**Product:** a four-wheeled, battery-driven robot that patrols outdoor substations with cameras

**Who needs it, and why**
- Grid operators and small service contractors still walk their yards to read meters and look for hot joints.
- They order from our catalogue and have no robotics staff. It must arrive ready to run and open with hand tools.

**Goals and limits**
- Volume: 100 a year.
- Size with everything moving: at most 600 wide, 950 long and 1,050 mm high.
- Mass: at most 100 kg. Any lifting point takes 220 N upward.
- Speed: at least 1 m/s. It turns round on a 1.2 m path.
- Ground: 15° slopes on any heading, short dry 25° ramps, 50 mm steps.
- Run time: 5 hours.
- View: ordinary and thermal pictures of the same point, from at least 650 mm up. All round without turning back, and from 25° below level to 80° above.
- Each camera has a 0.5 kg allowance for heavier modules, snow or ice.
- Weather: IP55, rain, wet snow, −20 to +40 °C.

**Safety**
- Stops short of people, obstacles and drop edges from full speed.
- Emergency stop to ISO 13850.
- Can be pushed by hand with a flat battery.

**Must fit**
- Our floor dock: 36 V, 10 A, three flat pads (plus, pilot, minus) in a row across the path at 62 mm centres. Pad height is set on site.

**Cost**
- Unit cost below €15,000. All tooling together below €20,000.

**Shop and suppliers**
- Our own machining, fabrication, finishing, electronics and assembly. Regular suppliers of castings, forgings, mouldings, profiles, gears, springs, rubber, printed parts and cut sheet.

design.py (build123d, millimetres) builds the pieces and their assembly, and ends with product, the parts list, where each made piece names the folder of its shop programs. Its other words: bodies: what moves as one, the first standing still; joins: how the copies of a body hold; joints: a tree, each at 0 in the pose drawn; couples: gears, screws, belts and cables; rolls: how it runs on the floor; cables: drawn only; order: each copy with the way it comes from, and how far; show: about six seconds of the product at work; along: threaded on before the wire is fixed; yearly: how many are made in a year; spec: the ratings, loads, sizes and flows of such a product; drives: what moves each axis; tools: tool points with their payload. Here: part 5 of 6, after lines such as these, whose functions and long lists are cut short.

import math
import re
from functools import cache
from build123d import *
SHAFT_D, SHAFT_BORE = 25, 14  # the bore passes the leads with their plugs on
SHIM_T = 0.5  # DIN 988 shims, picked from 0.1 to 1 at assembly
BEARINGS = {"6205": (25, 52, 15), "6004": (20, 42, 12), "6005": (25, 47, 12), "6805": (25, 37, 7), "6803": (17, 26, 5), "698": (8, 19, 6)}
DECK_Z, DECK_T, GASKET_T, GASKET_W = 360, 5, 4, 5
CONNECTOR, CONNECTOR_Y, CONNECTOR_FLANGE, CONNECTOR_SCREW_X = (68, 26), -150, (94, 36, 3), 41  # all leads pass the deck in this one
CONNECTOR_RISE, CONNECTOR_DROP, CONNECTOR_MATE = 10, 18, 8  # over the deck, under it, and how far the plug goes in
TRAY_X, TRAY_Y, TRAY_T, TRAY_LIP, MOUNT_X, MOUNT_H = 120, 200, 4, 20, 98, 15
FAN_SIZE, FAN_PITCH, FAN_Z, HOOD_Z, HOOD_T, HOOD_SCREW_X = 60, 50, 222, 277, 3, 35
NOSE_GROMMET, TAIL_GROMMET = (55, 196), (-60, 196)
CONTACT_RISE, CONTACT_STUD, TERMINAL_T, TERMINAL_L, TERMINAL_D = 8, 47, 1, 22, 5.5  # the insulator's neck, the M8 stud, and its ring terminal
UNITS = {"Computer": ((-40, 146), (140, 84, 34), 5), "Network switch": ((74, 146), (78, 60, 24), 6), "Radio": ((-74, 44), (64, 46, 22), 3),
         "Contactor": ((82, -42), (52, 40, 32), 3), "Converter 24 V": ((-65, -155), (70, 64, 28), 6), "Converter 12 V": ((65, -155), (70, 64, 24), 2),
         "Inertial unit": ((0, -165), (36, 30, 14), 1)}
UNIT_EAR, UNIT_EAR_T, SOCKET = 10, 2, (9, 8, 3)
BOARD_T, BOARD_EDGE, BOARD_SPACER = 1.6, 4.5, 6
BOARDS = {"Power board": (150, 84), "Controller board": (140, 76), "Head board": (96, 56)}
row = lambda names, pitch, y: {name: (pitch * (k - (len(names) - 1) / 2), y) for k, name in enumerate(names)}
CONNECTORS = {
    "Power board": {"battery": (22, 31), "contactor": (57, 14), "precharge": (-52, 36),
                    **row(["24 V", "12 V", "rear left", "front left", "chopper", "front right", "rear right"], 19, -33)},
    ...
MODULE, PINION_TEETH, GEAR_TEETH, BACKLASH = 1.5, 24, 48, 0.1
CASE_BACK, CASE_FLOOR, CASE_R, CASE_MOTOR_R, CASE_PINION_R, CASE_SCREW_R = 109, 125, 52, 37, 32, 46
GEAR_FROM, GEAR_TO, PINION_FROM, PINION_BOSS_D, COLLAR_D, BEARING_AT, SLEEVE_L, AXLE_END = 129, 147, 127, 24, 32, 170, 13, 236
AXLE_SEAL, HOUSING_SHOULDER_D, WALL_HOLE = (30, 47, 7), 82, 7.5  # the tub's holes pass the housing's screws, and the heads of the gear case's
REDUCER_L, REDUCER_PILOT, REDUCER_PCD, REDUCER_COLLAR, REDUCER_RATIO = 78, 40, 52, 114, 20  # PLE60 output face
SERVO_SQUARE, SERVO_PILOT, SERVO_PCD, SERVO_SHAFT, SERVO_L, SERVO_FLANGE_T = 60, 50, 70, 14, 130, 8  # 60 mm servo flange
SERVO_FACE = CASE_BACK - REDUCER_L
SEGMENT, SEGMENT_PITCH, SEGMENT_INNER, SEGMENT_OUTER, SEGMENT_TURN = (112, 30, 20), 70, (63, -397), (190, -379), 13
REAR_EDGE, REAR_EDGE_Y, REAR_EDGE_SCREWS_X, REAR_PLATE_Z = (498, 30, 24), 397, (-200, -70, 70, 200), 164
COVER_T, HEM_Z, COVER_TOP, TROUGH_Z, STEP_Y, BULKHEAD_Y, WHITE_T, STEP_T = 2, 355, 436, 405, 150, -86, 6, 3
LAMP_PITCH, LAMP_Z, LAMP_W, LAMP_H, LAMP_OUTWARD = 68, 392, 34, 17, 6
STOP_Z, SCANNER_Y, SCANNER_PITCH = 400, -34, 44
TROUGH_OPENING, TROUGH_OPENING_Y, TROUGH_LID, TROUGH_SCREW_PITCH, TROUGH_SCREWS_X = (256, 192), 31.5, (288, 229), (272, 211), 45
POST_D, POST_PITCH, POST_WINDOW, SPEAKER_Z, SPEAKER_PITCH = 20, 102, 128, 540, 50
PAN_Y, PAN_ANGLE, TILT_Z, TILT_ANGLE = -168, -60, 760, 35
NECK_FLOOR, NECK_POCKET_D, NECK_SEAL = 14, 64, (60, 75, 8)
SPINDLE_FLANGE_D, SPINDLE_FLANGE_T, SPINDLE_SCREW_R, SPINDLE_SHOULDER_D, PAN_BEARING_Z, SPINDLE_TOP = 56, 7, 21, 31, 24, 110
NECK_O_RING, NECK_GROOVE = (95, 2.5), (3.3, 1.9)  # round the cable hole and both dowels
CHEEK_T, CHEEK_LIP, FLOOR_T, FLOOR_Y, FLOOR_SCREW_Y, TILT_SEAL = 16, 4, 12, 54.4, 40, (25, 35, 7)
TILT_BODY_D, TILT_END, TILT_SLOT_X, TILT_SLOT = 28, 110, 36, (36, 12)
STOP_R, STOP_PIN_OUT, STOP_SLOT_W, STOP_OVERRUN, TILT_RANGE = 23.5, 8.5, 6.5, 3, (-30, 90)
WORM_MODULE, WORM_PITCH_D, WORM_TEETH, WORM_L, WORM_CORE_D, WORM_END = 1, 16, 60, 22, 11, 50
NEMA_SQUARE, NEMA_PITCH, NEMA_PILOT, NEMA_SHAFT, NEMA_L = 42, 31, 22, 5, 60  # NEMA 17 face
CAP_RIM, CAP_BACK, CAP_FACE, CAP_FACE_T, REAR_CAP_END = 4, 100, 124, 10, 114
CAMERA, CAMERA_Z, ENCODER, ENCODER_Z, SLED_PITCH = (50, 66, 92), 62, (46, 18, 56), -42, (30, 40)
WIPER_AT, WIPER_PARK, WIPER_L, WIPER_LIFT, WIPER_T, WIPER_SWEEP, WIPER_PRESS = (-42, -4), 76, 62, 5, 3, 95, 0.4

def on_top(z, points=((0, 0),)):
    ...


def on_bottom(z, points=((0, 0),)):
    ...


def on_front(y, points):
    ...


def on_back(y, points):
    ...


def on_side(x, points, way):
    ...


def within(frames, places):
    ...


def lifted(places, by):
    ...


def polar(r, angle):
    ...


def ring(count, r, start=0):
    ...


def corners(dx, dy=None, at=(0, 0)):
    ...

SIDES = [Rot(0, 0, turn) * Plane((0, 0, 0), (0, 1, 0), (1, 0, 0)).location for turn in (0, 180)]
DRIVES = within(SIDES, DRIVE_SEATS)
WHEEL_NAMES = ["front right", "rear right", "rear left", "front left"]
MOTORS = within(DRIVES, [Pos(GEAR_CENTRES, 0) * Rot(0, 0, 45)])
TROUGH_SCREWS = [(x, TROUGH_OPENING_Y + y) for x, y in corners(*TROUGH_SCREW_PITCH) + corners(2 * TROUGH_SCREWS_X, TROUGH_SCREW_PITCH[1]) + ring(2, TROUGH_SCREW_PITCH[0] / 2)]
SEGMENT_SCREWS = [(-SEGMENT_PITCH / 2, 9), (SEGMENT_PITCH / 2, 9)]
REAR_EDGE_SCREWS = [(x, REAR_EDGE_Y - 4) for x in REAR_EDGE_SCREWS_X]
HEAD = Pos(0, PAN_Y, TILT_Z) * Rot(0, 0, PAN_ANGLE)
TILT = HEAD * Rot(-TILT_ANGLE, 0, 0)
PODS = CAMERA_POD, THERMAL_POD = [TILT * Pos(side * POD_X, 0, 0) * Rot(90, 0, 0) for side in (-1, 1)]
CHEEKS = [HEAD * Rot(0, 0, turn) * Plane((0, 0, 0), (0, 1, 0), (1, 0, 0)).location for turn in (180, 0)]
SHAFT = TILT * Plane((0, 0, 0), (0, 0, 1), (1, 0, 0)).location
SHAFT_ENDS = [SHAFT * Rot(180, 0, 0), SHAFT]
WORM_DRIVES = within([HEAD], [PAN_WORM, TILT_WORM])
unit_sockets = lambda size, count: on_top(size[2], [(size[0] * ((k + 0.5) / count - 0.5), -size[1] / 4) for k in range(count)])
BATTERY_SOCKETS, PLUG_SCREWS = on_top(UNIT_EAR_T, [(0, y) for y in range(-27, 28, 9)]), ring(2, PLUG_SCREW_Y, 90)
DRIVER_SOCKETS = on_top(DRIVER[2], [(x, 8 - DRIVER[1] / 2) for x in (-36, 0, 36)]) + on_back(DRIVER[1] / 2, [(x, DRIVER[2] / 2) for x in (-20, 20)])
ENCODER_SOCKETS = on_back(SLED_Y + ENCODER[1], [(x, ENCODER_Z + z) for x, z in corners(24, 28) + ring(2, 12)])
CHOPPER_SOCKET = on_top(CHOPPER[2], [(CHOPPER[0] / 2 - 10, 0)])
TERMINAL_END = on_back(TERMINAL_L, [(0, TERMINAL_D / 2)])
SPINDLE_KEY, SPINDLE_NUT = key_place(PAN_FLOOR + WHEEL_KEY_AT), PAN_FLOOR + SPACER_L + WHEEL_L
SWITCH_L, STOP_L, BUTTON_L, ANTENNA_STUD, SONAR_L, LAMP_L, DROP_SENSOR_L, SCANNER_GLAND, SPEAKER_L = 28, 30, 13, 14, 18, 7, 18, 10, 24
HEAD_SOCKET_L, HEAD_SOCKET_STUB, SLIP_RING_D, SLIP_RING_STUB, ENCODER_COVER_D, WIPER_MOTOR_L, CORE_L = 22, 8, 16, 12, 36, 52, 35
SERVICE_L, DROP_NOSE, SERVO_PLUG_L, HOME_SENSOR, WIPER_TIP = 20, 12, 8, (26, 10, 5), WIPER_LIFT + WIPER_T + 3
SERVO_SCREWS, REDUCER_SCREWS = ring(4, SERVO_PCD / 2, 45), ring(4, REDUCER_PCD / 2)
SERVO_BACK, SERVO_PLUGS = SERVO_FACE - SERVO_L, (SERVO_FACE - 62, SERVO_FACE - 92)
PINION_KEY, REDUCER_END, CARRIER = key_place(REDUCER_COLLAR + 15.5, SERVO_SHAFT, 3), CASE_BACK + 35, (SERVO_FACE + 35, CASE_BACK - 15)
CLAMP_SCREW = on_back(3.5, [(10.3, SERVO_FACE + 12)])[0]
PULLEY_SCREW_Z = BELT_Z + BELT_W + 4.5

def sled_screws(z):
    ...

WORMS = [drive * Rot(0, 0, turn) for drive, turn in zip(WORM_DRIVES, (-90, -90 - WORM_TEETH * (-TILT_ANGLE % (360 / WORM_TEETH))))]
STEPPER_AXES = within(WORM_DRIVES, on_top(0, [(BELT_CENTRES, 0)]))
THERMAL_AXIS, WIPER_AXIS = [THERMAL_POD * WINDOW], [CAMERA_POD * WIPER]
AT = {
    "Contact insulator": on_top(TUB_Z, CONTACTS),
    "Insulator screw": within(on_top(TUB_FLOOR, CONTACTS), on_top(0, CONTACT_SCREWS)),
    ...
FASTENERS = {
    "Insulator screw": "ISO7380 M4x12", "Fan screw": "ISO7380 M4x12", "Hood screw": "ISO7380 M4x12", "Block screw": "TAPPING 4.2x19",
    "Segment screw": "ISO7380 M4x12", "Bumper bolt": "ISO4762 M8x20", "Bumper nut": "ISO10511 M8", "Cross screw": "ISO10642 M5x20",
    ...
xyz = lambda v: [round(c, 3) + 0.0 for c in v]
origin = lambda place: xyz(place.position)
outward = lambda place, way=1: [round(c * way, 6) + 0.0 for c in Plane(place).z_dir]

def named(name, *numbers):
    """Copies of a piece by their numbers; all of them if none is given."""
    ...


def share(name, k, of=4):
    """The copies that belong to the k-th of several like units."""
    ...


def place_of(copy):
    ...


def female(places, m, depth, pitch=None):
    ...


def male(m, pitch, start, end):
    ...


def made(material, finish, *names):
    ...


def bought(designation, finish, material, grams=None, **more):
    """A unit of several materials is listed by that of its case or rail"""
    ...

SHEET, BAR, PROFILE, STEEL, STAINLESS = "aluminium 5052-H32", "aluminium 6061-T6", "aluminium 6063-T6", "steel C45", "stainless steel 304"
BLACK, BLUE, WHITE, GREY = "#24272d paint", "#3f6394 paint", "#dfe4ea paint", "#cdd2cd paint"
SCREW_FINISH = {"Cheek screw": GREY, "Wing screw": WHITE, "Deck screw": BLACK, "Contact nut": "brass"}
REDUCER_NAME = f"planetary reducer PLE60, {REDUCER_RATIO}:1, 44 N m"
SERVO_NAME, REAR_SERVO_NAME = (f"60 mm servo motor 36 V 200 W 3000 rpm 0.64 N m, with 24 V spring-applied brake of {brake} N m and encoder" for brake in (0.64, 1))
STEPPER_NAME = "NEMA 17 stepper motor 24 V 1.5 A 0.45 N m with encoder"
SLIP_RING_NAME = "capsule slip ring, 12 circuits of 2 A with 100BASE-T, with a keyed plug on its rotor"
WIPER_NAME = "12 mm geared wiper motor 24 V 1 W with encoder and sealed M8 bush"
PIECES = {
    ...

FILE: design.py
    **made("acrylic", "#1c1e26 plastic", "Step panel"),
    **made("acetal (POM)", "#22262c plastic", "Contact insulator", "Isolator", "Isolator washer"),
    **made("PA12", GREY, "Lamp housing"),
    **made("foam", "black foam", "Deck gasket", "Hatch gasket", "Battery gasket", "Battery pad", "Trough gasket"),
    **made("foam", "#c4c8c4 foam", "Head gasket"),
    **made("rubber EPDM", "black rubber", "Pod gasket", "Housing gasket"),
    **made("silicone", "grey rubber", "Window pad"),
    **made("FR4", "green plastic", "Power board", "Controller board", "Head board"),
    **{name: {"bought": standard, "finish": SCREW_FINISH.get(name, "stainless steel")} for name, standard in FASTENERS.items()},
    **{name: {"bought": "ISO7089 M8", "finish": "stainless steel"} for name in ("Neck washer", "Terminal washer")},
    **{f"Bearing {size} {race}": {"bought": f"BEARING {size}"} for size in BEARINGS for race in ("outer", "inner")},
    **{name: {"bought": f"ORING {size}"} for name, size in (("Housing O-ring", "75x2"), ("Isolator O-ring", "63x1.5"), ("Window O-ring", "45x1.5"),
                                                                ("Neck O-ring", "{}x{}".format(*NECK_O_RING)))},
    **{name: bought("shaft seal DIN 3760 {}x{}x{}".format(*size), "black rubber", "rubber NBR")
       for name, size in (("Axle seal", AXLE_SEAL), ("Neck seal", NECK_SEAL), ("Tilt seal", TILT_SEAL))},
    **{name: bought(f"parallel key DIN 6885 A {size}", "steel", STEEL) for name, size in (("Short key", "8x7x16"), ("Hub key", "8x7x25"), ("Pinion key", "5x5x25"))},
    "Bearing circlip": bought("circlip DIN 472 52x2", "blackened steel", "spring steel", flexible=True),
    "Gear circlip": bought("circlip DIN 471 25x1.2", "blackened steel", "spring steel", flexible=True),
    "Seal sleeve": bought("hardened and ground stainless seal ring 25x30x13", "stainless steel", "stainless steel 420"),
    "Wear ring": bought("hardened and ground stainless seal ring 55x60x25", "stainless steel", "stainless steel 420"),
    **{name: bought("hardened stainless dowel pin ISO 8734 6m6x16", "stainless steel", "stainless steel 420") for name in ("Stop pin", "Dowel", "Bracket pin")},
    **{name: bought(f"shim ring DIN 988 {size}x{SHIM_T}", "steel", "steel DC01") for name, size in (("Tilt shim", "25x35"), ("Worm shim", "13x19"))},
    "Worm wheel": bought("throated worm wheel, module 1, 60 teeth, one start right hand, centres 38, bore 25 H7 with keyway", "bronze", "phosphor bronze"),
    "V-ring": bought("V-ring seal V-60A", "black rubber", "rubber NBR"),
    "Hub V-ring": bought("V-ring seal V-45A", "black rubber", "rubber NBR"),
    "Sponge cord": bought("closed-cell sponge cord 5 mm, cut to length", "black foam", "foam"),
    "Sled buffer": bought("self-adhesive rubber buffer 12x20.5", "black rubber", "rubber EPDM"),
    "Hatch spacer": bought("nylon spacer 4.3x8x2", "white plastic", "PA6"),
    "Trough spacer": bought("nylon spacer 5.3x8x2", "white plastic", "PA6"),
    "Axle washer": bought("shaft end washer 8.4x38x4", "stainless steel", STAINLESS),
    "Locknut": bought("self-locking shaft nut KM5, M25x1.5", "steel", STEEL, threads=female(on_top(7), SHAFT_D, 7, 1.5)),
    "Panel nut": bought("ring nut M22x1", "nickel", "brass C360", threads=female(on_top(4), 22, 4, 1)),
    "Board spacer": bought("nylon spacer 3.2x6x6", "white plastic", "PA6"),
    "Shield washer": bought("sealing washer 4.2x10x2.8", "black rubber", "rubber EPDM"),
    "Wall grommet": bought("multi-lead membrane grommet for a 20 mm hole, a membrane for each lead, IP66", "black rubber", "rubber EPDM"),
    "Deck socket": bought("modular panel socket with seal, IP67: 24 poles of 24 V 5 A, three Ethernet inserts and one coaxial contact", "dark grey plastic", "PBT-GF30 V0", 70),
    "Deck plug": bought("keyed modular plug with locking lever: 24 poles of 24 V 5 A, three Ethernet inserts and one coaxial contact", "grey plastic", "PBT-GF30 V0", 70),
    "Ring terminal": bought("tinned ring terminal M8 for 2.5 mm2, 25 A", "nickel", "copper"),
    "Lamp grommet": bought("sleeved grommet for an 8 mm hole, moulded on a 2.5 mm lead", "black rubber", "rubber EPDM"),
    "Socket bush": bought("rubber sleeve 12x14x14", "black rubber", "rubber EPDM"),
    "Tyre": bought("flat-free tyre 300x82 of microcellular polyurethane, block tread", "#25282c rubber", "TPU", 1600),  # cast and foamed
    "Handle": bought("bow handle, 92 mm centres", "#e8eaea plastic", "PA6-GF30"),
    "Tray mount": bought("vibration mount 20x15, M5 male and female", "black rubber", "mild steel S235", 18, threads=male(5, 0.8, 0, -8) + female(on_top(MOUNT_H), 5, 7)),
    "Reducer": bought(REDUCER_NAME, "aluminium", STEEL, 720, threads=female(on_top(CASE_BACK, REDUCER_SCREWS) + on_bottom(SERVO_FACE, SERVO_SCREWS), 5, 12)),
    "Reducer output": bought(REDUCER_NAME, "steel", STEEL, 300, threads=female(on_top(REDUCER_END), 5, 14)),
    "Reducer input": bought(REDUCER_NAME, "steel", STEEL, 80, threads=female(lifted([CLAMP_SCREW], -4), 3, 8)),
    "Servo motor": bought(SERVO_NAME, "black paint", BAR, 1150),
    "Servo rotor": bought(SERVO_NAME, "steel", STEEL, 350),
    "Rear servo motor": bought(REAR_SERVO_NAME, "black paint", BAR, 1150),
    "Rear servo rotor": bought(REAR_SERVO_NAME, "steel", STEEL, 350),
    "Servo driver": bought("servo driver 24 to 48 V, 10 A rated, 20 A peak, CANopen, with regulated 24 V brake output, a brake release input that works unpowered, "
                           "safe torque off, forward and reverse inhibit and a braking torque limit of its own", "#2b3a55 paint", BAR, 280),
    "Brake chopper": bought("brake chopper, on at 45.5 V and off at 44.5 V, 10 A, with 4.7 ohm resistor for 36 kJ and thermal cut-out", "aluminium", BAR, 300),
    "Battery": bought("self-warming, foam-lined LiFePO4 battery pack 36 V 50 Ah with BMS protection, thermistors, 60 A fuse, pilot-switched charging port and blind-mate socket",
                      "#2a5d8f plastic", "ABS V0", 15500),
    "Battery plug": bought("blind-mate battery plug 48 V 75 A, with charging and signal contacts", "black plastic", "PBT-GF30 V0", 60),
    "Computer": bought("fanless computer 24 V 20 W", "dark grey paint", BAR, 900),
    "Network switch": bought("5-port Ethernet switch 24 V 2 W, with passive PoE", "grey paint", BAR, 180),
    "Radio": bought("5.8 GHz wireless bridge 24 V 5 W", "aluminium", BAR, 120),
    "Contactor": bought("DC safety contactor 48 V 60 A, coil 12 V 3 W", "black plastic", "PBT-GF30 V0", 190),
    "Converter 24 V": bought("DC-DC converter 36 V to 24 V 5 A, short-circuit proof", "aluminium", BAR, 280),
    "Converter 12 V": bought("DC-DC converter 36 V to 12 V 5 A, short-circuit proof", "aluminium", BAR, 220),
    "Inertial unit": bought("inertial measurement unit 12 V 0.5 W, CAN", "#b8451f paint", BAR, 35),
    "Fan": bought("fan 60x60x20 with filter, 12 V 1.5 W, IP55", "black plastic", "PBT-GF30", 55, threads=female(on_bottom(0, corners(FAN_PITCH)), 4, 20)),
    "Contact pin": bought("spring-loaded charging contact M8, 20 A", "copper", "copper", threads=male(8, 1.25, 0, CONTACT_STUD)),
    "Main switch": bought("rotary battery switch 48 V 60 A, IP65", "red plastic", "PA6-GF30 V0", 70, threads=male(22, 1, 0, -12)),
    "Stop button": bought("emergency stop button 22 mm, 3 NC, 24 V 3 A, IP65", "red plastic", "PA6-GF30 V0", 50, threads=male(22, 1, 0, -12)),
    "Service socket": bought("keyed panel socket 22 mm with screw cap, 5 poles, 48 V 15 A, IP67", "black plastic", "PA6-GF30 V0", 35, threads=male(22, 1, 0, -12)),
    "Capped button": bought("short momentary push button 22 mm, 1 NO, with weather cap and flying leads, 24 V 3 A, IP67", "#33363a plastic", "PA6-GF30 V0", 25, threads=male(22, 1, 0, -BUTTON_L)),
    "Antenna": bought("dome antenna 5.8 GHz, all round, with sealed M12 stud", "black plastic", "ASA", 45, threads=male(12, 1, 0, -ANTENNA_STUD)),
    "Ultrasonic sensor": bought("ultrasonic sensor 40 kHz, 12 V 0.2 W, IP67", "#ddd6b8 plastic", "PBT-GF30", 14),
    "Sonar sleeve": bought("push-in sleeve for an ultrasonic sensor, 19 mm hole", "#353c44 rubber", "rubber EPDM"),
    "Drop sensor": bought("time-of-flight distance switch M12, 1 m, PNP, 12 V 0.3 W, IP67", "nickel", "brass C360", 20, threads=male(12, 1, -DROP_NOSE, DROP_SENSOR_L)),
    "Bumper segment": bought("rubber bumper switch 112 mm on a rail, NC, 24 V 1 A", "#2a2d33 rubber", PROFILE, 75, threads=female(on_top(0, SEGMENT_SCREWS), 4, 8)),
    "Rear safety edge": bought("rubber bumper switch 498 mm on a rail, NC, 24 V 1 A", "#2a2d33 rubber", PROFILE, 300,
                               threads=female(on_top(0, [(x, y - REAR_EDGE_Y) for x, y in REAR_EDGE_SCREWS]), 4, 7)),
    "Cover lamp": bought("LED status lamp with smoked lens, 12 V 0.5 W", "#15181d plastic", "PC", 8),
    "Laser scanner": bought("2D laser scanner 270 deg, 25 m, 24 V 4 W, IP67", "#2d3138 plastic", BAR, 250, threads=female(on_bottom(0, corners(SCANNER_PITCH)), 4, 8)),
    "Front scanner": bought("compact 2D laser scanner, 12 m, USB 5 V 2 W, IP65", "#1d1f24 plastic", "PC", 70),
    "Speaker": bought("weatherproof loudspeaker 8 ohm 3 W, with brass inserts", "black plastic", "PBT-GF30", 70, threads=female(on_bottom(0, corners(SPEAKER_PITCH)), 4, 5)),
    "Head socket": bought("keyed circular socket 18 mm, 12 poles, 24 V 2 A, IP67", "nickel", "brass C360", 25),
    "Ring socket": bought("keyed circular socket 12 mm, 12 poles, 24 V 2 A, IP67", "nickel", "brass C360", 12),
    "Slip ring": bought(SLIP_RING_NAME, "black plastic", "PBT-GF30", 14),
    "Slip ring rotor": bought(SLIP_RING_NAME, "black plastic", "PBT-GF30", 6),
    "Stepper": bought(STEPPER_NAME, "black paint", BAR, 320, threads=female(on_top(0, corners(NEMA_PITCH)), 3, 4.5)),
    "Stepper rotor": bought(STEPPER_NAME, "steel", STEEL, 90),
    "Worm pulley": bought("timing pulley 2GT, 40 teeth, bore 8", "aluminium", BAR, threads=female(on_side(8.5, [(0, PULLEY_SCREW_Z)], 1), 3, 4.5)),
    "Motor pulley": bought("timing pulley 2GT, 20 teeth, bore 5", "aluminium", BAR, threads=female(on_side(7, [(0, PULLEY_SCREW_Z)], 1), 3, 4.5)),
    "Belt": bought("timing belt 2GT-150-6", "black rubber", "rubber CR"),
    "Home sensor": bought("reflective optical switch 3.3 V 20 mA", "black plastic", "PBT-GF30", 3),
    "Breather": bought("membrane vent M12x1, IP67", "light grey plastic", "PA6", threads=male(12, 1, 0, -7)),
    "Zoom camera": bought("1080p block camera with 30x zoom, 12 V 4 W", "black plastic", BAR, 290, threads=female(sled_screws(CAMERA_Z), 3, 6)),
    "Video encoder": bought("IP video encoder module 12 V 2 W, with lamp, wiper and heater outputs", "dark green plastic", BAR, 60, threads=female(sled_screws(ENCODER_Z), 3, 6)),
    "Thermal core": bought("uncooled thermal camera core 640x480 with 25 mm lens, 12 V 2 W", "black paint", BAR, 130),
    "Band heater": bought("foil band heater 12 V 6.5 W with thermostat and thermal fuse", "#c8741e plastic", "PET", 4),
    "Lamp set screw": bought("stainless grub screw 3 x 4 that forms its own thread in plastic", "steel", STAINLESS, threads=male(3, -0.5, 0, -4)),
    "Camera heater": bought("self-adhesive foil heater 24 V 8 W with thermostat and thermal fuse", "#c8741e plastic", "PET", 5),
    "Camera glass": bought("glass window 76x3 with a clear heating film, 24 V 4 W, with thermostat and thermal fuse", "#47525e glass", "glass"),
    "Germanium window": bought("germanium window 50.8x3, hard carbon coated", "#6d7380 glass", "glass", 32),
    "Spot lamp": bought("sealed LED spot module 34 mm, 12 V 3 W", "#7d8c9b glass", BAR, 45),
    "Wiper motor": bought(WIPER_NAME, "steel", STAINLESS, 22, threads=male(8, 1.25, 0, -CAP_FACE_T)),
    "Wiper shaft": bought(WIPER_NAME, "stainless steel", STAINLESS, 5, threads=male(3, 0.5, WIPER_TIP, WIPER_LIFT + WIPER_T - 0.1)),
    "Wiper blade": bought("wiper rubber strip, 45 mm", "grey rubber", "rubber EPDM"),
}
PIECES["Spindle"]["threads"] = male(SHAFT_D, 1.5, SPINDLE_TOP, SPINDLE_NUT)

WHEEL_PARTS = ["Axle", "Spur gear", "Gear circlip", "Bearing 6004 inner", "Bearing 6205 inner", "Seal sleeve", "Hub", "Hub V-ring", "Axle washer", "Axle screw",
               "Wheel", "Tyre", "Bead ring", "Bead screw", "Wheel bolt"]
PINION_PARTS = ["Reducer output", "Pinion key", "Pinion", "Pinion journal", "Pinion screw", "Bearing 6803 inner"]
HEAD_PARTS = ["Pan hub", "Wear ring", "Worm shim", "Stop pin", "Bearing 6005 outer", "Head floor", "Floor screw", "Home sensor", "Home sensor screw", "Worm bracket", "Bracket screw", "Bearing 698 outer",
              "Motor plate", "Motor plate screw", "Stepper", "Stepper screw", "Belt", "Ring bridge", "Bridge screw", "Slip ring", "Slip ring screw", "Cheek", "Cheek screw",
              "Bearing 6805 outer", "Tilt seal", "Tie bar", "Head board", "Head shell", "Head gasket", "Sponge cord", "Bracket pin"]
POD_PARTS = ["Tilt shaft", "Tilt shim", "Bearing 6805 inner", "Pod hub", "V-ring", "Pod hub screw", "Pod set screw", "Camera tube", "Thermal tube", "Pod gasket", "Camera cap", "Thermal cap",
             "Front cap screw", "Rear cap", "Rear cap screw", "Breather", "Sun shield", "Shield washer", "Shield screw", "Lamp grommet", "Lamp housing", "Lamp screw", "Spot lamp", "Sled",
             "Sled screw", "Sled buffer", "Zoom camera", "Video encoder", "Module screw", "Camera glass", "Wiper motor", "Isolator", "Isolator O-ring", "Germanium window", "Window O-ring",
             "Isolator washer", "Thermal mount", "Mount screw", "Band heater", "Core bracket", "Thermal core", "Core screw", "Window pad", "Camera heater", "Lamp set screw"]
SERVO_MOTORS, SERVO_ROTORS = ([f"Servo {part}-1", f"Rear servo {part}-1", f"Rear servo {part}-2", f"Servo {part}-2"] for part in ("motor", "rotor"))  # in the wheels' order
every = lambda names: [copy for name in names for copy in named(name)]

BODIES = {"frame": ["Tub-1"],
          "head": every(HEAD_PARTS) + named("Dowel", 3, 4, 5, 6) + share("Board spacer", 2, 3) + share("Board screw", 2, 3),
          "pods": every(POD_PARTS) + named("Short key", 5, 6) + ["Hub key-6", "Wheel spacer-2", "Worm wheel-2"],
          "wiper": every(["Wiper shaft", "Wiper arm", "Wiper blade", "Wiper nut"])}
hinge = lambda name, on, place, axis=None, **more: {"name": name, "type": "hinge", "on": on, "moves": name, "at": origin(place), "axis": axis or outward(place), **more}
JOINTS = [hinge("pan", "frame", HEAD, moves="head"),
          hinge("tilt", "head", SHAFT, outward(SHAFT, -1), moves="pods", range=[limit - TILT_ANGLE for limit in TILT_RANGE]),
          hinge("wiper", "pods", WIPER_AXIS[0], outward(WIPER_AXIS[0], -1), range=[0, WIPER_SWEEP])]
COUPLES = []
DRIVE_LIST = [{"joint": "wiper", "by": ["Wiper motor-1", "Wiper shaft-1"], "rated": 0.1, "peak": 0.3, "speed": 120}]
for k, corner in enumerate(WHEEL_NAMES):
    wheel, pinion, rotor, n = f"{corner} wheel", f"{corner} pinion", f"{corner} rotor", k + 1
    BODIES[wheel] = [copy for name in WHEEL_PARTS for copy in share(name, k)] + [f"Short key-{n}", f"Hub key-{n}"]
    BODIES[pinion] = [f"{name}-{n}" for name in PINION_PARTS]
    BODIES[rotor] = [SERVO_ROTORS[k], f"Reducer input-{n}", f"Clamp screw-{n}"]
    JOINTS += [hinge(name, "frame", place * Pos(0, 0, station), [1, 0, 0]) for name, place, station in
               ((wheel, DRIVES[k], BEARING_AT), (pinion, MOTORS[k], CASE_BACK), (rotor, MOTORS[k], SERVO_FACE))]
    COUPLES += [{"follows": pinion, "drive": wheel, "ratio": -GEAR_TEETH / PINION_TEETH, "between": [f"Pinion-{n}", f"Spur gear-{n}"]},
                {"follows": rotor, "drive": pinion, "ratio": REDUCER_RATIO, "between": [f"Reducer input-{n}", f"Reducer output-{n}"], "unit": True}]
    # 0.64 N m x 40 x 0.9; the driver's current limit doubles it, for climbing and turning only; 3000 rpm / 40
    # The front brakes give 26 N m a wheel, 347 N together, as the robot would pitch from 510 N; the rear ones give 40 N m, 533 N, and it rears only from 600 N on 25 degrees.
    # Routes take 15 degrees any way and at full speed: the brakes hold 1.7 times the pull, dry or wet. The snow setting bars slopes
    # until the tyres' grip there is tested. Dry ramps to 25 degrees are taken nose uphill, up and down,
    # at 0.3 m/s: the weight is then on the rear brakes, and they hold 1.5 times the pull. The controller reads the inertial unit, and refuses more than 15 degrees nose down
    DRIVE_LIST.append({"joint": wheel, "by": [SERVO_MOTORS[k], SERVO_ROTORS[k]], "rated": 23, "peak": 46, "speed": 450, "brake": True})
for k, (axis, rated, speed) in enumerate((("pan", 6, 60), ("tilt", 8, 30))):
    worm, rotor, n = f"{axis} worm", f"{axis} rotor", k + 1
    BODIES[worm] = [f"Worm-{n}", f"Worm pulley-{n}", f"Pulley screw-{n}", *share("Bearing 698 inner", k, 2)]
    BODIES[rotor] = [f"Stepper rotor-{n}", f"Motor pulley-{n}", f"Pulley screw-{n + 2}"]
    JOINTS += [hinge(worm, "head", WORMS[k]), hinge(rotor, "head", STEPPER_AXES[k])]
    COUPLES += [{"follows": worm, "drive": axis, "ratio": WORM_TEETH, "between": [f"Worm-{n}", f"Worm wheel-{n}"]},
                {"follows": rotor, "drive": worm, "between": [f"Motor pulley-{n}", f"Worm pulley-{n}"], "belt": f"Belt-{n}"}]
    # 0.15 to 0.2 N m at speed and 0.36 from rest, x 120 x 0.35
    DRIVE_LIST.append({"joint": axis, "by": [f"Stepper-{n}", f"Stepper rotor-{n}"], "rated": rated, "peak": 15, "speed": speed})


def joined(kind, first, second):
    """Pairs two lists of copies; a shorter second list is shared out evenly."""
    return [[copy, second[k * len(second) // len(first)], kind] for k, copy in enumerate(first)]


JOINS = [
    # TIG welds
    *joined("weld", ["Tub nose-1", "Tub tail-1"], ["Tub-1"]),
    *joined("weld", ["Front cover-1", "Middle cover-1"], ["Bulkhead-1"]), ["Rear cover-1", "Middle cover-1", "weld"],
    *joined("weld", ["Pedestal front-1", "Pedestal base-1", "Pedestal top-1"], ["Pedestal body-1"]),
    *joined("weld", ["Pedestal base-1", "Pedestal top-1", *named("Wing plate")], ["Pedestal front-1"]),
    *joined("glue", named("Bumper block"), ["Bumper shell-1"]),
    *joined("glue", named("Battery pad"), named("Battery strap") + named("Side plate") + named("Cross member")),
    *joined("glue", named("Cover lamp"), ["Front cover-1"]),
    *joined("glue", ["Deck gasket-1", "Hatch gasket-1", "Battery gasket-1", "Step panel-1", "Camera glass-1", "Spot lamp-1", "Band heater-1", "Wiper blade-1"],
            ["Deck-1", "Hatch-1", "Battery lid-1", "Middle cover-1", "Camera cap-1", "Lamp housing-1", "Thermal mount-1", "Wiper arm-1"]),
    *joined("glue", named("Sponge cord"), ["Head floor-1"]),
    *joined("glue", ["Trough gasket-1", "Camera heater-1"], ["Trough lid-1", "Zoom camera-1"]),
    *joined("glue", named("Sled buffer"), named("Sled")),
    *joined("snap", every(["Wall grommet", "Lamp grommet"]), ["Tub nose-1", "Tub tail-1", "Camera tube-1"]),
    *joined("press", named("Deck plug"), named("Deck socket")),
    *joined("press", named("Sonar sleeve"), ["Pedestal front-1", "Pedestal front-1", "Bumper shell-1", "Tub tail-1"]),
    *joined("press", named("Ultrasonic sensor"), named("Sonar sleeve")),
    *joined("press", named("Clinch nut"), ["Front cover-1"] * 4 + ["Rear cover-1"] * 4 + ["Middle cover-1"] * len(TROUGH_SCREWS)),
    *joined("press", named("Bearing 6803 inner"), named("Pinion journal")),
    *joined("press", named("Bearing 6004 inner"), named("Axle")),
    *joined("press", named("Bearing 6205 outer"), named("Bearing housing")),
    *joined("press", named("Bearing 6205 inner"), named("Axle")),
    *joined("press", named("Axle seal"), named("Bearing housing")),
    *joined("press", named("Tyre"), named("Wheel")),
    *joined("clamp", named("Reducer input"), SERVO_ROTORS),
    *joined("press", named("Bearing 6005 outer"), named("Pan hub")),
    *joined("press", named("Bearing 6005 inner"), named("Spindle")),
    *joined("glue", named("Head socket"), named("Spindle")),  # set in soft silicone, which seals the bore and lets go for service
    *joined("glue", named("Wear ring"), named("Pan hub")),
    *joined("press", ["Socket bush-1", "Ring socket-1", "Slip ring rotor-1"], ["Spindle-1", "Socket bush-1", "Ring socket-1"]),
    *joined("press", named("Dowel"), ["Neck-1", "Head floor-1", "Head floor-1"]),
    *joined("press", named("Bearing 698 outer"), named("Worm bracket")),
    *joined("press", named("Bearing 698 inner"), named("Worm")),
    *joined("press", named("Bearing 6805 inner"), named("Tilt shaft")),
    *joined("press", named("V-ring"), named("Pod hub")),
    *joined("press", named("Hub V-ring"), named("Hub")),
    *joined("press", named("Catch nut"), ["Tub-1"]),
    *joined("press", named("Bracket pin"), ["Head floor-1", "Cheek-1"]),
    *joined("press", named("Tilt seal"), named("Cheek")),
    *joined("press", ["Stop pin-1", "Neck seal-1"], ["Cheek-1", "Neck-1"]),
]


# Order of assembly. A copy comes along the z of its own place (way -1: against it), unless a direction is given.
# Tub, cover and pedestal are welded and coated before anything is fitted to them, and each cable goes in before what covers it

UP, DOWN, FRONT, REAR = [0, 0, 1], [0, 0, -1], [0, -1, 0], [0, 1, 0]


def put(names, travel=40, way=1):
    """One step for each direction that these copies come from."""
    steps = {}
    for copy in named(names) if isinstance(names, str) else names:
        steps.setdefault(tuple(way if isinstance(way, list) else outward(place_of(copy), way)), []).append(copy)
    return [{"put": together, "from": list(direction), "travel": travel} for direction, together in steps.items()]


def group(name, first, *steps):
    return [{"group": name, "steps": [{"put": first if isinstance(first, list) else [first]}, *(step for some in steps for step in some)]}]


def fit(name, direction, travel):
    return put([f"@{name}"], travel, direction)


def bearing(size, number, way, travel=60):
    return put([f"Bearing {size} outer-{number}", f"Bearing {size} inner-{number}"], travel, way)

def gear_unit(k):
    own = lambda *names: [copy for name in names for copy in share(name, k)]
    return group(f"gear unit {k + 1}", own("Gear case"), put(own("Reducer", "Reducer output", "Reducer input"), 60, -1),
                 put(own("Reducer screw"), 60), put(own("Pinion key"), 8), put(own("Pinion"), 50),
                 group(f"journal {k + 1}", own("Pinion journal"), bearing("6803", k + 1, 1, 20)), fit(f"journal {k + 1}", outward(DRIVES[k]), 30), put(own("Pinion screw")),
                 put([SERVO_MOTORS[k], SERVO_ROTORS[k]], 50, -1), put(own("Servo screw"), 140), put(own("Clamp screw")))


def side_unit(s):
    inward = outward(SIDES[s], -1)
    return group(f"side {s + 1}", f"Side plate-{s + 1}",
                 *(gear_unit(k) + fit(f"gear unit {k + 1}", inward, 20) + put(share("Case screw", k)) for k in (2 * s, 2 * s + 1)),
                 put(share("Servo driver", s, 2)), put(share("Driver screw", s, 2)))


def wheel_steps(k):
    own, out, n = lambda name: share(name, k), outward(DRIVES[k]), k + 1
    return [*group(f"axle {n}", own("Axle"), put(named("Short key", n), 10), put(own("Spur gear"), 50, -1), put(own("Gear circlip"), 30, -1), bearing("6004", n, -1, 30)),
            *group(f"cartridge {n}", own("Bearing housing"), bearing("6205", n, -1), put(own("Bearing circlip"), 30, -1), put(own("Axle seal")),
                   put(own("Housing gasket"), 20, -1), put(own("Housing O-ring"), 20, -1), fit(f"axle {n}", outward(DRIVES[k], -1), 100),
                   put(own("Seal sleeve"), 60), put(named("Hub key", n), 10)),
            *fit(f"cartridge {n}", out, 70), *put(own("Housing screw"), 80),
            *group(f"hub {n}", own("Hub"), put(own("Hub V-ring"), 20, -1)), *fit(f"hub {n}", out, 50), *put(own("Axle washer")), *put(own("Axle screw")),
            *group(f"wheel {n}", own("Wheel"), put(own("Tyre"), 90, -1), put(own("Bead ring"), 20, -1), put(own("Bead screw"))),
            *fit(f"wheel {n}", out, 90), *put(own("Wheel bolt"))]


def worm_steps(k):
    """The worm comes sideways into mesh, until its bracket meets both pins; the motor follows, as it hides the bracket's screws."""
    own, n = lambda *names: [copy for name in names for copy in share(name, k, 2)], k + 1
    sideways = outward(WORM_DRIVES[k] * Rot(-90, 0, 0))
    return [*group(f"worm {n}", own("Worm bracket"), bearing("698", 2 * k + 1, 1, 70), put(own("Worm"), 70), bearing("698", 2 * k + 2, 1, 30), put(own("Worm shim"), 30),
                   put(own("Motor plate"), 30), put(own("Motor plate screw")), put(own("Worm pulley"), 20), put(named("Pulley screw", n), 10)),
            *fit(f"worm {n}", sideways, 60), *put(own("Bracket screw")), *put(own("Stepper", "Stepper rotor"), 30, -1), *put(own("Stepper screw")),
            *put(own("Motor pulley"), 20), *put(named("Pulley screw", n + 2), 10),
            {"put": own("Belt"), "in_place": "wound"}]  # the endless belt is slipped over the pulleys while the motor is slid in


def pod_steps(k, tube, cap_name, module, optics, extras):
    """The pod's lead, with its plug on, comes out of the tilt shaft as the pod is slid on; it is plugged in through the open back, and the rear cap follows."""
    own, ahead, n = lambda name: share(name, k, 2), outward(PODS[k]), k + 1
    return [*group(f"sled {n}", own("Sled"), put(own("Sled buffer"), 10), put(own("Video encoder"), 30, ABOVE_PODS), put(named("Module screw", 2 * k + 1, 2 * k + 2)), *module),
            *group(f"optics {n}", cap_name, *optics, fit(f"sled {n}", outward(PODS[k], -1), 40), put(own("Sled screw"), 20)),
            *group(f"pod {n}", tube, put(own("Pod hub"), 20, -1), put(own("Pod hub screw")), put(own("V-ring"), 20, -1), put(named("Pod gasket", n), 10), fit(f"optics {n}", ahead, 200),
                   put(own("Front cap screw"), 70), put(own("Shield washer") + named("Lamp grommet") * (k == 0), 15), put(own("Sun shield"), 60, ABOVE_PODS), *extras),
            *fit(f"pod {n}", outward(SHAFT_ENDS[k]), 40), *put(own("Pod set screw"), 20),
            *put(named("Pod gasket", n + 2), 10), *put(own("Rear cap"), 20), *put(own("Rear cap screw")), *put(own("Breather"), 20)]


def board_steps(name, k):
    return put(share("Board spacer", k, 3), 20) + put(name, 30) + put(share("Board screw", k, 3))


def drop_steps(k):
    own, name = lambda name: share(name, k), f"drop sensor {k + 1}"
    return [*group(name, own("Sensor bracket"), put(own("Drop sensor"), 20), put(own("Sensor nut"), 20)), *fit(name, DOWN, 20), *put(own("Sensor bracket screw"))]


def sonar_steps(*numbers):
    return put(named("Sonar sleeve", *numbers), 20) + put(named("Ultrasonic sensor", *numbers), 30)


LEFT, RIGHT, ABOVE_PODS = outward(CHEEKS[0]), outward(CHEEKS[1]), outward(TILT)
HEAD_STEPS = [
    *group("neck", "Neck-1", put("Spindle", 60), put("Spindle screw"), put("Ring socket", 120, -1), put("Socket bush", 20), put("Head socket", 20, -1), put("Neck seal", 90),
           put(named("Dowel", 1, 2), 20, -1), put("Neck O-ring", 20, -1)),
    *fit("neck", UP, 40), *put("Neck washer", 10), *put("Neck screw"),
    *group("pan hub", "Pan hub-1", put("Wear ring", 40, -1), bearing("6005", 1, -1), put("Bearing spacer", 50), bearing("6005", 2, 1)), *fit("pan hub", UP, 100),
    *group("head floor", "Head floor-1", put(named("Dowel", 3, 4, 5, 6), 20), put(named("Bracket pin", 1, 2), 20)), *fit("head floor", UP, 60), *put("Floor screw"),
    *put(named("Home sensor", 1)), *put(named("Home sensor screw", 1)),
    *put(named("Hub key", 5), 10), *put(named("Wheel spacer", 1), 50), *put(named("Worm wheel", 1)), *put("Locknut"), *worm_steps(0),
    *put("Ring bridge", 60), *put("Bridge screw"), *put(["Slip ring-1", "Slip ring rotor-1"]), *put("Slip ring screw"),
    *group("tilt shaft", "Tilt shaft-1", put("Tilt shim", 80, -1), put(named("Hub key", 6), 10), put(named("Worm wheel", 2), 80, -1), put(named("Wheel spacer", 2), 60, -1),
           bearing("6805", 1, 1), bearing("6805", 2, 1)),
    *group("left cheek", "Cheek-1", put(named("Tilt seal", 1)), put(named("Head gasket", 1), 20, -1), put("Stop pin", 20), put(named("Bracket pin", 3, 4), 20),
           put(named("Home sensor", 2)), put(named("Home sensor screw", 2)), fit("tilt shaft", RIGHT, 60), worm_steps(1)),
    *fit("left cheek", LEFT, 200), *put(named("Cheek screw", 1, 2)),
    *group("tie bar", "Tie bar-1", board_steps("Head board", 2)), *fit("tie bar", UP, 40), *put(named("Cheek screw", 3, 4)),
    *put(named("Sponge cord", 1), 20, outward(HEAD * Rot(90, 0, 0))), *put(named("Sponge cord", 2), 20, outward(HEAD * Rot(-90, 0, 0))), *put("Head shell", 200),
    *group("right cheek", "Cheek-2", put(named("Tilt seal", 2)), put(named("Head gasket", 2), 20, -1)), *fit("right cheek", RIGHT, 50),
    *put(share("Cheek screw", 1, 2)), *put(named("Short key", 5, 6), 10),
    *pod_steps(0, "Camera tube-1", "Camera cap-1",
               [put("Zoom camera", 30, ABOVE_PODS), put(named("Module screw", 5, 6)), put("Camera heater", 10)],
               [put("Camera glass", 50), put(["Wiper motor-1", "Wiper shaft-1"], 40, -1)],
               [group("wiper", "Wiper arm-1", put("Wiper blade", 10, -1)), fit("wiper", outward(CAMERA_POD), 50), put("Wiper nut", 50),
                put(named("Shield screw", 1)), put("Lamp housing", 30, ABOVE_PODS), put("Lamp screw", 70), put("Spot lamp", 50), put("Lamp set screw", 10)]),
    *pod_steps(1, "Thermal tube-1", "Thermal cap-1",
               [put("Core bracket", 30, ABOVE_PODS), put(named("Module screw", 7, 8)), put("Thermal core", 40, -1), put("Core screw", 50)],
               [group("isolator", "Isolator-1", put("Isolator O-ring", 10, -1)), fit("isolator", outward(THERMAL_POD), 60), put("Window O-ring", 30, -1),
                put("Germanium window", 30, -1), put("Window pad", 30, -1), put("Isolator washer", 30, -1), put("Thermal mount", 30, -1), put("Mount screw"),
                put("Band heater", 30, -1)],
               [put(named("Shield screw", 2, 3, 4))]),
]
ORDER = [
    {"put": ["Tub-1"]}, *put("Tub nose", 60, FRONT), *put("Tub tail", 20, REAR), *put("Brake chopper", 270), *put("Chopper screw"), *put("Chopper nut", 20), *put("Catch nut", 10),
    *put("Contact insulator", 20, -1), *put("Insulator screw"), *put("Contact pin", 50, -1), *put("Contact nut", 30),
    *put("Ring terminal", 20), *put("Terminal washer", 20), *put("Terminal nut", 20),
    *put("Fan"), *put("Fan screw"), *put("Fan hood", 30, REAR), *put("Hood screw"), *put("Hood nut", 20), *put("Wall grommet", 10), *sonar_steps(7, 8),
    *put("Main switch"), *put("Service socket"), *put(named("Panel nut", 1, 2)),
    *group("bumper shell", "Bumper shell-1", put("Bumper block", 30, DOWN), sonar_steps(5, 6)),
    *group("front bumper", "Bumper plate-1", put(named("Antenna", 1)), put(named("Antenna nut", 1), 15), drop_steps(0), drop_steps(3), put("Bumper segment", 30, DOWN),
           put(named("Segment screw", *range(1, 9))), fit("bumper shell", UP, 40), put("Block screw")),
    *group("rear bumper", "Rear bumper plate-1", drop_steps(1), drop_steps(2), put("Rear safety edge", 30, DOWN), put(named("Segment screw", *range(9, 13)))),
    *fit("front bumper", FRONT, 60), *fit("rear bumper", REAR, 60), *put("Bumper bolt"), *put("Bumper nut", 20), *put("Front scanner", 30), *put("Front scanner screw"),
    *side_unit(0), *side_unit(1),
    *group("frame", "@side 1", put("Cross member", 20, outward(SIDES[1])), put(share("Cross screw", 0, 2)), fit("side 2", outward(SIDES[1]), 280), put(share("Cross screw", 1, 2)),
           put(named("Battery pad", 3, 4, 5, 6), 10, -1)),
    *fit("frame", UP, 280), *put("Frame shim", 270, UP),
    *(step for k in range(4) for step in wheel_steps(k)),
    *(step for n in (1, 2) for step in group(f"strap {n}", f"Battery strap-{n}", put([f"Battery pad-{n}"], 10, DOWN)) + fit(f"strap {n}", UP, 100)),
    *put("Plug strap", 100), *put("Strap screw"), *put("Battery plug"), *put("Plug screw"), *put("Tray mount"),
    *group("tray", "Tray-1", put(every(UNITS), 60), put("Unit screw", 60), board_steps("Power board", 0), board_steps("Controller board", 1)),
    *fit("tray", UP, 90), *put("Tray screw", 60),
    *group("pedestal", "Pedestal front-1", put("Pedestal body", 180, REAR), put(named("Wing plate", 1, 3), 20, DOWN), put(named("Wing plate", 2, 4), 20, UP),
           put("Pedestal top", 20, UP), put("Pedestal base", 20, DOWN), [{"put": ["Speaker-1"], "path": [[0, -60, 0], [0, 0, -160]]}], put("Speaker screw"), sonar_steps(1, 2, 3, 4),
           put("Wing screw", 10)),
    *group("cover", "Middle cover-1", put("Bulkhead", 20, FRONT), put("Front cover", 20, FRONT), put("Rear cover", 20, REAR), put("Clinch nut", 10), put("Handle"), put("Handle screw"),
           put("Cover lamp", 10, -1), put("Capped button"), put("Stop button"), put(named("Panel nut", 3, 4, 5), 30),
           put("Step panel", 40, UP), fit("pedestal", UP, 60), put("Base screw")),
    *group("lid", "Lid-1", put(named("Antenna", 2)), put(named("Antenna nut", 2), 15)),
    # Deck, cover and head are built up aside, and go on and come off as one
    *group("top", "Deck-1", put("Deck gasket", 10, DOWN), put("Deck lug", 20, DOWN), put("Lug screw"), put("Deck socket", 20), put("Deck socket screw"),
           put("Post"), put("Post screw"), put("Cover post"), put("Cover post screw"), fit("cover", UP, 240), fit("lid", UP, 20), put("Lid screw"), HEAD_STEPS),
    *fit("top", UP, 40), *put("Deck screw", 30),
    {"put": ["Deck plug-1"], "path": [[0, 0, -CONNECTOR_MATE - 1], [0, -CONNECTOR_Y, 0], [0, 0, 100]]},
    *group("hatch", "Hatch-1", put("Hatch gasket", 10, DOWN), put(named("Hatch spacer", *range(1, 7)), 10, DOWN)),
    {"put": ["@hatch"], "path": [[0, 0, 17], [0, TROUGH_OPENING_Y, 0], [0, 0, 60]]}, *put("Hatch screw", 60),
    *group("trough lid", "Trough lid-1", put("Trough gasket", 10, DOWN), put("Trough spacer", 10, DOWN), put("Laser scanner"), put("Scanner screw")),
    *fit("trough lid", UP, 40), *put("Trough screw"),
    *put("Battery", 200, -1),
    *group("battery lid", "Battery lid-1", put("Battery gasket", 10, UP), put(named("Hatch spacer", *range(7, 17)), 10)), *fit("battery lid", DOWN, 30), *put("Battery lid screw"),
    *put("Lid catch", 20), *put("Catch screw"),
]


# A port's z points the way that its cable leaves. Each lead ends in a keyed plug, or on a terminal
# Ties on stick-on saddles hold the cables beside each plug and grommet, and are not drawn

BEND = 3.1  # radius of every bend, in diameters
LOOP_R, LOOP_FROM_SLOT, POD_CABLE_D = 32, 10, 4  # the pods' cables make most of a turn round the tilt shaft, as slack


def laid(d, colour, line, bodies):
    """A line of corners with rounded bends; its points are shared out among the bodies, by how many each holds."""
    ways = [(b - a).normalized() for a, b in zip(line, line[1:])]
    points = [(line[0], ways[0])]
    for corner, u, v in zip(line[1:], ways, ways[1:]):
        back = BEND * d * math.tan(math.radians(u.get_angle(v)) / 2)
        points += [(corner - u * back, u), (corner + v * back, v)]
    points.append((line[-1], ways[-1]))
    holders = [body for body, count in bodies.items() for _ in range(count or len(points))]
    return {"d": d, "finish": f"{colour} rubber", "through": [[body, xyz(at), xyz(way)] for body, (at, way) in zip(holders, points)]}


def corners_between(start, way, end, frame):
    """A way is the straight length out of the first port, corners in the frame, and the straight length into the second."""
    places = [start, start * Pos(0, 0, way[0]), *(frame * Pos(corner) for corner in way[1:-1]), end * Pos(0, 0, way[-1]), end] if way else [start, end]
    return [place.position for place in places]


def cable(d, colour, start, end, way, body="frame", frame=Location()):
    return laid(d, colour, corners_between(start, way, end, frame), {body: None})


def pod_cable(k, start, way):
    """From the head board round the tilt shaft, in by its slot, and out of its end to the pod's encoder."""
    side = 2 * k - 1
    x, y = TILT_SLOT_X - side * LOOP_FROM_SLOT, side * (POD_CABLE_D / 2 + 0.2)
    loop = [start, start * Pos(0, 0, 24), *(HEAD * Pos(x, *polar(LOOP_R, a)) for a in range(0, -271, -54)), TILT * Pos(x, y, 2.1 * BEND * POD_CABLE_D), TILT * Pos(x, y, 0)]
    in_pod = corners_between(TILT * on_side(side * TILT_END, [(y, 0)], side)[0], way, ENCODERS[k][0], PODS[k])
    return laid(POD_CABLE_D, "blue", [place.position for place in loop] + in_pod[1:], {"head": 7, "pods": None})


def ports(name, places):
    """For each copy of the piece, its ports."""
    return [within([copy], places) for copy in AT[name]]


def port(name, places):
    return within(AT[name], places)


plugged = lambda places: lifted(places, SOCKET[2])
POWER, CONTROL, HEAD_IO = ({name: AT[card][0] * Pos(*at, BOARD_T) for name, at in CONNECTORS[card].items()} for card in BOARDS)
COMPUTER, NETWORK, RADIO, CONTACTOR, RAIL_24, RAIL_12, INERTIAL = (port(name, plugged(unit_sockets(size, count))) for name, (_, size, count) in UNITS.items())
BATTERY_POLES, CONTACTOR_POLES = (within([POWER[name]], on_top(0, ring(2, 3.6, turn))) for name, turn in (("battery", 0), ("contactor", 90)))  # XT60, with pins for the battery and sleeves for the contactor, so that they can't be crossed
PACK, DRIVERS, ENCODERS = port("Battery plug", plugged(BATTERY_SOCKETS)), ports("Servo driver", plugged(DRIVER_SOCKETS)), ports("Video encoder", plugged(ENCODER_SOCKETS))
SERVOS = [within([motor], on_side(SERVO_SQUARE / 2 + SERVO_PLUG_L, [(0, z) for z in SERVO_PLUGS], 1)) for motor in MOTORS]
SWITCH, CHARGE = port("Main switch", on_bottom(-SWITCH_L, ring(2, 5))), port("Ring terminal", TERMINAL_END)
SERVICE_POLES = port("Service socket", on_bottom(-SERVICE_L, ring(2, 5)))
# What passes the deck: each line's place in the socket's top, and in the plug's rear face
DECK_LINES = {**row(["lamps", "head 24 V", "wing sonars", "speaker", "camera link", "thermal link"], 11, -6), **row(["buttons", "stop 24 V", "stop", "scanner", "antenna"], 11, 6)}
ABOVE = {name: port("Deck socket", on_top(CONNECTOR_RISE, [at]))[0] for name, at in DECK_LINES.items()}
BELOW = {name: port("Deck plug", on_back(CONNECTOR[1] / 2, [(x, -DECK_T - CONNECTOR_DROP / 2 - y * 2 / 3)]))[0] for name, (x, y) in DECK_LINES.items()}
NECK_PLUG, AERIALS = port("Head socket", on_bottom(-HEAD_SOCKET_L, ring(4, 5, 45))), port("Antenna", on_bottom(-ANTENNA_STUD))
SONAR = ports("Ultrasonic sensor", on_bottom(-SONAR_L, ring(2, 4, 90)))
LAMP = ports("Cover lamp", on_bottom(-COVER_T - LAMP_L, [(x, LAMP_H / 2) for x in (-12, 12)]))
BUMPER = ports("Bumper segment", on_back(SEGMENT[1] / 2, [(x, -SEGMENT[2] / 2) for x in (-42, 42)]))
BUTTON, DROP, FAN = ports("Capped button", on_bottom(-BUTTON_L, [(4, 6), (-4, 6)])), port("Drop sensor", on_top(DROP_SENSOR_L)), port("Fan", on_side(FAN_SIZE / 2, [(0, 10)], 1))
STOP = port("Stop button", on_bottom(-STOP_L, ring(3, 5.5, 90)))
STEPPER = port("Stepper", on_side(ENCODER_COVER_D / 2, [(0, 4 - NEMA_L)], 1))
HOME = port("Home sensor", on_side(-HOME_SENSOR[1] / 2, [(0, HOME_SENSOR[2] / 2)], -1))
IN_HEAD, IN_CAMERA, IN_THERMAL = ("head", HEAD), ("pods", CAMERA_POD), ("pods", THERMAL_POD)

# Rails
#   36 V 30 A, 60 A for 2 s  battery (BMS, 60 A fuse), through the main switch to the power board; the three contacts, or a hand charger in the service socket, charge it at 10 A,
#                and are dead until the charger meets the pilot. Below 5 C the BMS first leads this current through the pack's 60 W warming film, and charges only then
#   36 V 4 x 6.5 A, 4 x 14 A for 2 s  drives: power board, through the contactor and a 15 A fuse each, to the four servo drivers, which are limited to these currents.
#                A relay first charges this rail through 10 ohms; the controller closes the contactor once it reads 90 %, and won't start if the rail stays live while that is open.
#                A diode returns braking current to the battery past the open contactor. When the pack is full or cold and refuses it, the brake chopper (15 A fuse) holds the rail
#                at 45.5 V, between the pack's 43.8 and the drivers' 48: it takes 440 W, against 380 W in the hardest stop and 170 W down 15 degrees. A TVS clamps spikes
#   24 V 5 A     Converter 24 V: computer (which feeds the front scanner over USB), network switch (which feeds radio and top scanner over their cables), the brake release,
#                and two 2 A circuits of the slip ring: one for the head board, the pods and their heaters (1.5 A), and one, through the stop button, for the pan, tilt and wiper motors
#   24 V 2 A     brake release: from that converter or, when the battery is flat or has tripped, from a 24 V pack in the service socket; through two diodes and a fuse on the controller board,
#                the second capped button and the purple chain to the drivers' release inputs, 1.2 A. It passes neither stop button, contactor nor processor, and lasts while the button is held
#   12 V 5 A     Converter 12 V: controller board (2 A fuse), which feeds sensors, lamps, fans and the stop loop, and makes its own 3.3 V
#   12 V 2 A, 3.3 V 0.5 A  made on the head board, for the pods and for its encoders and home switches
# Wheel motors and their brakes: each servo driver's motor socket, and its brake output, which it regulates to 24 V (orange cable); encoders: its feedback socket (green)
# Servo drivers, battery and inertial unit: CAN from the controller board. Ultrasonic sensors: three RS-485 chains.
# Four drop sensors, which are high while they see the ground, and the first capped button (start): its clamped and filtered 12 V inputs
# Stop button: its first contact opens the coils of contactor and precharge relay, its second the drivers' safe torque off, and the brakes fall; its third cuts the head's motors
# Front and rear bumper: wired to the drivers' forward and reverse inhibit, in the purple chain, so that the robot stops at once and can still back away by itself
# Fans and lamps: the controller board's low-side switches. The front scanner slows and stops the robot for what lies ahead; the top one sees the sides and the rear
# Pan and tilt steppers with their encoders: the head board's two DRV8825 drivers and timer inputs; home switches: its inputs
# Zoom camera, its heater, heated glass, wiper motor and spot lamp; thermal core and band heater: outputs of the pods' video encoders
CABLES = [
    # Battery, drive supply and charging
    cable(6, "red", PACK[0], SWITCH[0], [32, (113, 208, 312), 4]),
    cable(6, "red", SWITCH[1], BATTERY_POLES[0], [21, (33, 256, 321), (33, -9, 321), 25]),
    cable(6, "black", PACK[1], BATTERY_POLES[1], [6, (144, -9, 331), 34]),
    cable(6, "red", CONTACTOR_POLES[0], CONTACTOR[1], [48, 21]),
    cable(6, "red", CONTACTOR[0], CONTACTOR_POLES[1], [21, 48]),
    cable(6, "black", POWER["front right"], DRIVERS[0][1], [35, (77, -73, 331), 37]),
    cable(6, "black", POWER["rear right"], DRIVERS[1][1], [24, 31]),
    cable(6, "black", POWER["rear left"], DRIVERS[2][1], [39, 80]),
    cable(6, "black", POWER["front left"], DRIVERS[3][1], [39, (-95, -73, 335), 28]),
    cable(5, "black", POWER["chopper"], *port("Brake chopper", plugged(CHOPPER_SOCKET)), [44, (8, 116, 332), (26, 175, 336), (47, 196, 320), 59]),
    cable(4, "red", CHARGE[0], PACK[2], [30, (74, -87, 148), (94, -91, 197), (122, -105, 278), (126, -23, 298), 6]),
    cable(4, "yellow", CHARGE[1], PACK[3], [8, (23, -178, 111), (101, -181, 136), (104, -189, 261), (145, -24, 288), 16]),
    cable(4, "black", CHARGE[2], PACK[4], [14, (74, -185, 128), (102, -198, 170), (109, -186, 255), (116, -47, 283), 15]),
    cable(5, "black", SERVICE_POLES[0], PACK[6], [14, (-65, 244, 327), (-43, 221, 336), (69, 117, 354), 17]),
    # Wheel motors with their brakes, encoders, and the CAN chain
    cable(6, "orange", DRIVERS[0][3], SERVOS[0][0], [31, (140, -113, 233), 22]),
    cable(6, "orange", DRIVERS[1][3], SERVOS[1][0], [22, (-31, 145, 249), 15]),
    cable(6, "orange", DRIVERS[2][3], SERVOS[2][0], [22, (-140, 141, 242), 21]),
    cable(6, "orange", DRIVERS[3][3], SERVOS[3][0], [24, (-140, -188, 240), (-5, -188, 255), 22]),
    cable(5, "green", DRIVERS[0][4], SERVOS[0][1], [25, (140, -111, 238), 27]),
    cable(5, "green", DRIVERS[1][4], SERVOS[1][1], [19, 19]),
    cable(5, "green", DRIVERS[2][4], SERVOS[2][1], [17, 17]),
    cable(5, "green", DRIVERS[3][4], SERVOS[3][1], [16, (3, -178, 250), 17]),
    cable(3, "purple", CONTROL["drives"], DRIVERS[1][0], [39, 19]),
    cable(3, "purple", DRIVERS[1][2], DRIVERS[2][0], [113, (1, 202, 335), 115]),
    cable(3, "purple", DRIVERS[2][2], DRIVERS[3][0], [23, 23]),
    cable(3, "purple", DRIVERS[3][2], DRIVERS[0][0], [221, (107, -201, 336), 7]),
    cable(3, "purple", CONTROL["battery"], PACK[5], [13, (129, 76, 306), 28]),
    cable(3, "purple", CONTROL["inertial"], INERTIAL[0], [21, (29, -80, 320), 10]),
    # 24 V and 12 V
    cable(5, "black", POWER["24 V"], RAIL_24[0], [23, (-88, -145, 332), 26]),
    cable(4, "black", POWER["12 V"], RAIL_12[0], [23, (-65, -164, 319), 16]),
    cable(4, "black", RAIL_24[1], COMPUTER[0], [37, 28]),
    cable(4, "black", RAIL_24[2], NETWORK[0], [31, (-54, 131, 344), 19]),
    cable(4, "black", RAIL_24[3], BELOW["head 24 V"], [9, (-39, -130, 346), 24]),
    cable(3, "yellow", RAIL_24[4], BELOW["stop 24 V"], [8, (-25, -130, 338), 15]),
    cable(3, "black", RAIL_24[5], CONTROL["brake supply"], [10, (-16, -121, 331), (92, 8, 345), 23]),
    cable(3, "black", SERVICE_POLES[1], CONTROL["service"], [8, (-41, 207, 343), (88, 65, 354), 36]),
    cable(4, "black", RAIL_12[1], CONTROL["supply"], [22, 41]),
    # Network, radio and sound
    cable(4, "blue", NETWORK[1], COMPUTER[3], [24, 16]),
    cable(4, "blue", NETWORK[2], RADIO[2], [15, (50, 33, 330), 16]),
    cable(4, "blue", NETWORK[3], BELOW["scanner"], [14, (-14, 53, 363), 33]),
    cable(4, "blue", NETWORK[4], BELOW["camera link"], [30, (31, -66, 353), 11]),
    cable(4, "blue", NETWORK[5], BELOW["thermal link"], [15, (94, 99, 326), (65, 0, 348), 2]),
    cable(3, "black", RADIO[0], AERIALS[0], [14, (-83, -140, 350), (-56, -239, 336), (6, -266, 263), (53, -288, 192), (51, -360, 194), (10, -379, 179), (-32, -364, 148), 13]),
    cable(3, "black", RADIO[1], BELOW["antenna"], [38, (18, -88, 345), 1]),
    cable(3, "grey", COMPUTER[2], CONTROL["computer"], [9, 42]),
    cable(3, "blue", COMPUTER[4], *port("Front scanner", on_bottom(-SCANNER_GLAND)),
          [16, (28, -9, 348), (44, -137, 343), (30, -262, 336), (42, -278, 254), (53, -289, 200), (52, -318, 199), (17, -336, 186), 7]),
    cable(3, "black", COMPUTER[1], BELOW["speaker"], [22, 2]),
    # Stop loop
    cable(4, "yellow", CONTROL["stop"], BELOW["stop"], [34, 13]),
    cable(3, "yellow", CONTROL["precharge"], POWER["precharge"], [25, 25]),
    cable(3, "yellow", CONTROL["coil"], CONTACTOR[2], [39, (99, 12, 335), 12]),
    cable(3, "black", CONTROL["rear bumper"], *port("Rear safety edge", on_front(-REAR_EDGE[1] / 2, [(TAIL_GROMMET[0], -REAR_EDGE[2] / 2)])),
          [28, (25, 300, 325), (-60, 300, 325), (-60, 298, 194), (-60, 349, 194), 33]),
    cable(3, "black", CONTROL["front bumper"], BUMPER[3][0], [13, (58, -226, 320), (59, -289, 197), (59, -316, 196), (149, -325, 159), 3]),
    cable(3, "black", BUMPER[3][1], BUMPER[1][1], [10, 28]),
    cable(3, "black", BUMPER[1][0], BUMPER[0][1], [12, 12]),
    cable(3, "black", BUMPER[0][0], BUMPER[2][1], [18, 10]),
    # Sensors, buttons, lamps and fans
    cable(3, "grey", CONTROL["wing sonars"], BELOW["wing sonars"], [64, 1]),
    cable(3, "grey", SONAR[2][1], SONAR[0][0], [9, 17]),
    cable(3, "grey", SONAR[0][1], SONAR[1][1], [25, 25]),
    cable(3, "grey", SONAR[1][0], SONAR[3][0], [17, 9]),
    cable(3, "grey", CONTROL["front sonars"], SONAR[5][0], [13, (30, -19, 312), (38, -253, 319), (47, -277, 261), (57, -288, 200), (57, -322, 200), 32]),
    cable(3, "grey", SONAR[5][1], SONAR[4][0], [11, (-78, -363, 188), 10]),
    cable(3, "grey", CONTROL["rear sonars"], SONAR[7][0], [27, (86, 232, 329), (96, 256, 314), 11]),
    cable(3, "grey", SONAR[7][1], SONAR[6][0], [12, (6, 281, 238), 12]),
    cable(3, "black", CONTROL["front right drop"], DROP[0], [20, (133, -66, 310), (94, -217, 303), (92, -228, 289), (56, -283, 192), (58, -314, 193), (100, -314, 169), 9]),
    cable(3, "black", CONTROL["front left drop"], DROP[3], [13, (43, -23, 314), (54, -191, 320), (50, -269, 243), (53, -287, 197), (50, -315, 195), (-101, -313, 169), 9]),
    cable(3, "black", CONTROL["rear right drop"], DROP[1], [16, (76, 163, 326), (22, 219, 281), (-58, 290, 202), (-55, 313, 193), (71, 319, 176), (150, 315, 172), (150, 317, 148), 14]),
    cable(3, "black", CONTROL["rear left drop"], DROP[2], [25, (52, 177, 316), (-17, 242, 248), (-64, 290, 204), (-63, 312, 192), (-150, 315, 172), (-150, 317, 148), 14]),
    cable(3, "grey", CONTROL["buttons"], BELOW["buttons"], [18, 21]),
    cable(3, "grey", BUTTON[1][1], BUTTON[0][0], [7, (-142, 131, 373), 12]),
    cable(3, "black", CONTROL["lamps"], BELOW["lamps"], [13, (-18, -54, 333), 23]),
    cable(3, "black", LAMP[4][1], LAMP[0][0], [9, 11]),
    cable(3, "black", LAMP[0][1], LAMP[1][0], [12, 12]),
    cable(3, "black", LAMP[1][1], LAMP[2][0], [12, 12]),
    cable(3, "black", LAMP[2][1], LAMP[3][0], [11, 9]),
    cable(3, "black", CONTROL["front fan"], FAN[0], [19, (37, 8, 316), (43, -282, 318), 13]),
    cable(3, "black", CONTROL["rear fan"], FAN[1], [25, (57, 300, 324), (57, 300, 222), 4]),
    # On the deck, from its socket; all but the scanner's lead pass beside the hatch. The four to the neck bow out in the pedestal, so that it lifts off its dowels far enough to unplug
    cable(4, "black", ABOVE["head 24 V"], NECK_PLUG[2], [30, (60, -176, 470), (60, -176, 505), (-3, -171, 544), 12]),
    cable(4, "blue", ABOVE["camera link"], NECK_PLUG[0], [35, (68, -158, 470), (68, -160, 505), (4, -164, 545), 12]),
    cable(4, "blue", ABOVE["thermal link"], NECK_PLUG[3], [30, (68, -170, 470), (68, -170, 505), (4, -172, 545), 12]),
    cable(3, "yellow", STOP[2], NECK_PLUG[1], [19, (100, 198, 386), (145, 137, 382), (135, -101, 376), (40, -168, 412), (56, -166, 474), (59, -166, 505), (-4, -164, 545), 12]),
    cable(4, "yellow", ABOVE["stop"], STOP[0], [20, (69, -132, 388), (130, -98, 385), (129, 156, 377), (28, 232, 383), 13]),
    cable(3, "yellow", ABOVE["stop 24 V"], STOP[1], [12, (-36, -137, 387), (-132, -94, 382), (-135, 122, 390), (-10, 222, 382), 11]),
    cable(3, "black", ABOVE["antenna"], AERIALS[1], [10, (48, -133, 384), (131, -95, 375), (144, 142, 378), (106, 200, 390), 7]),
    cable(4, "blue", ABOVE["scanner"], *port("Laser scanner", on_bottom(-SCANNER_GLAND)), [13, (5, -100, 387), (1, -56, 386), 12]),
    cable(3, "black", ABOVE["speaker"], *port("Speaker", on_top(SPEAKER_L)), [2, 8]),
    cable(3, "grey", ABOVE["wing sonars"], SONAR[2][0], [3, (-54, -187, 484), (-62, -192, 499), 8]),
    cable(3, "grey", ABOVE["buttons"], BUTTON[1][0], [10, (-78, -125, 382), (-131, -94, 376), (-139, 29, 368), 12]),
    cable(3, "black", ABOVE["lamps"], LAMP[4][0], [10, (-85, -208, 386), 4]),
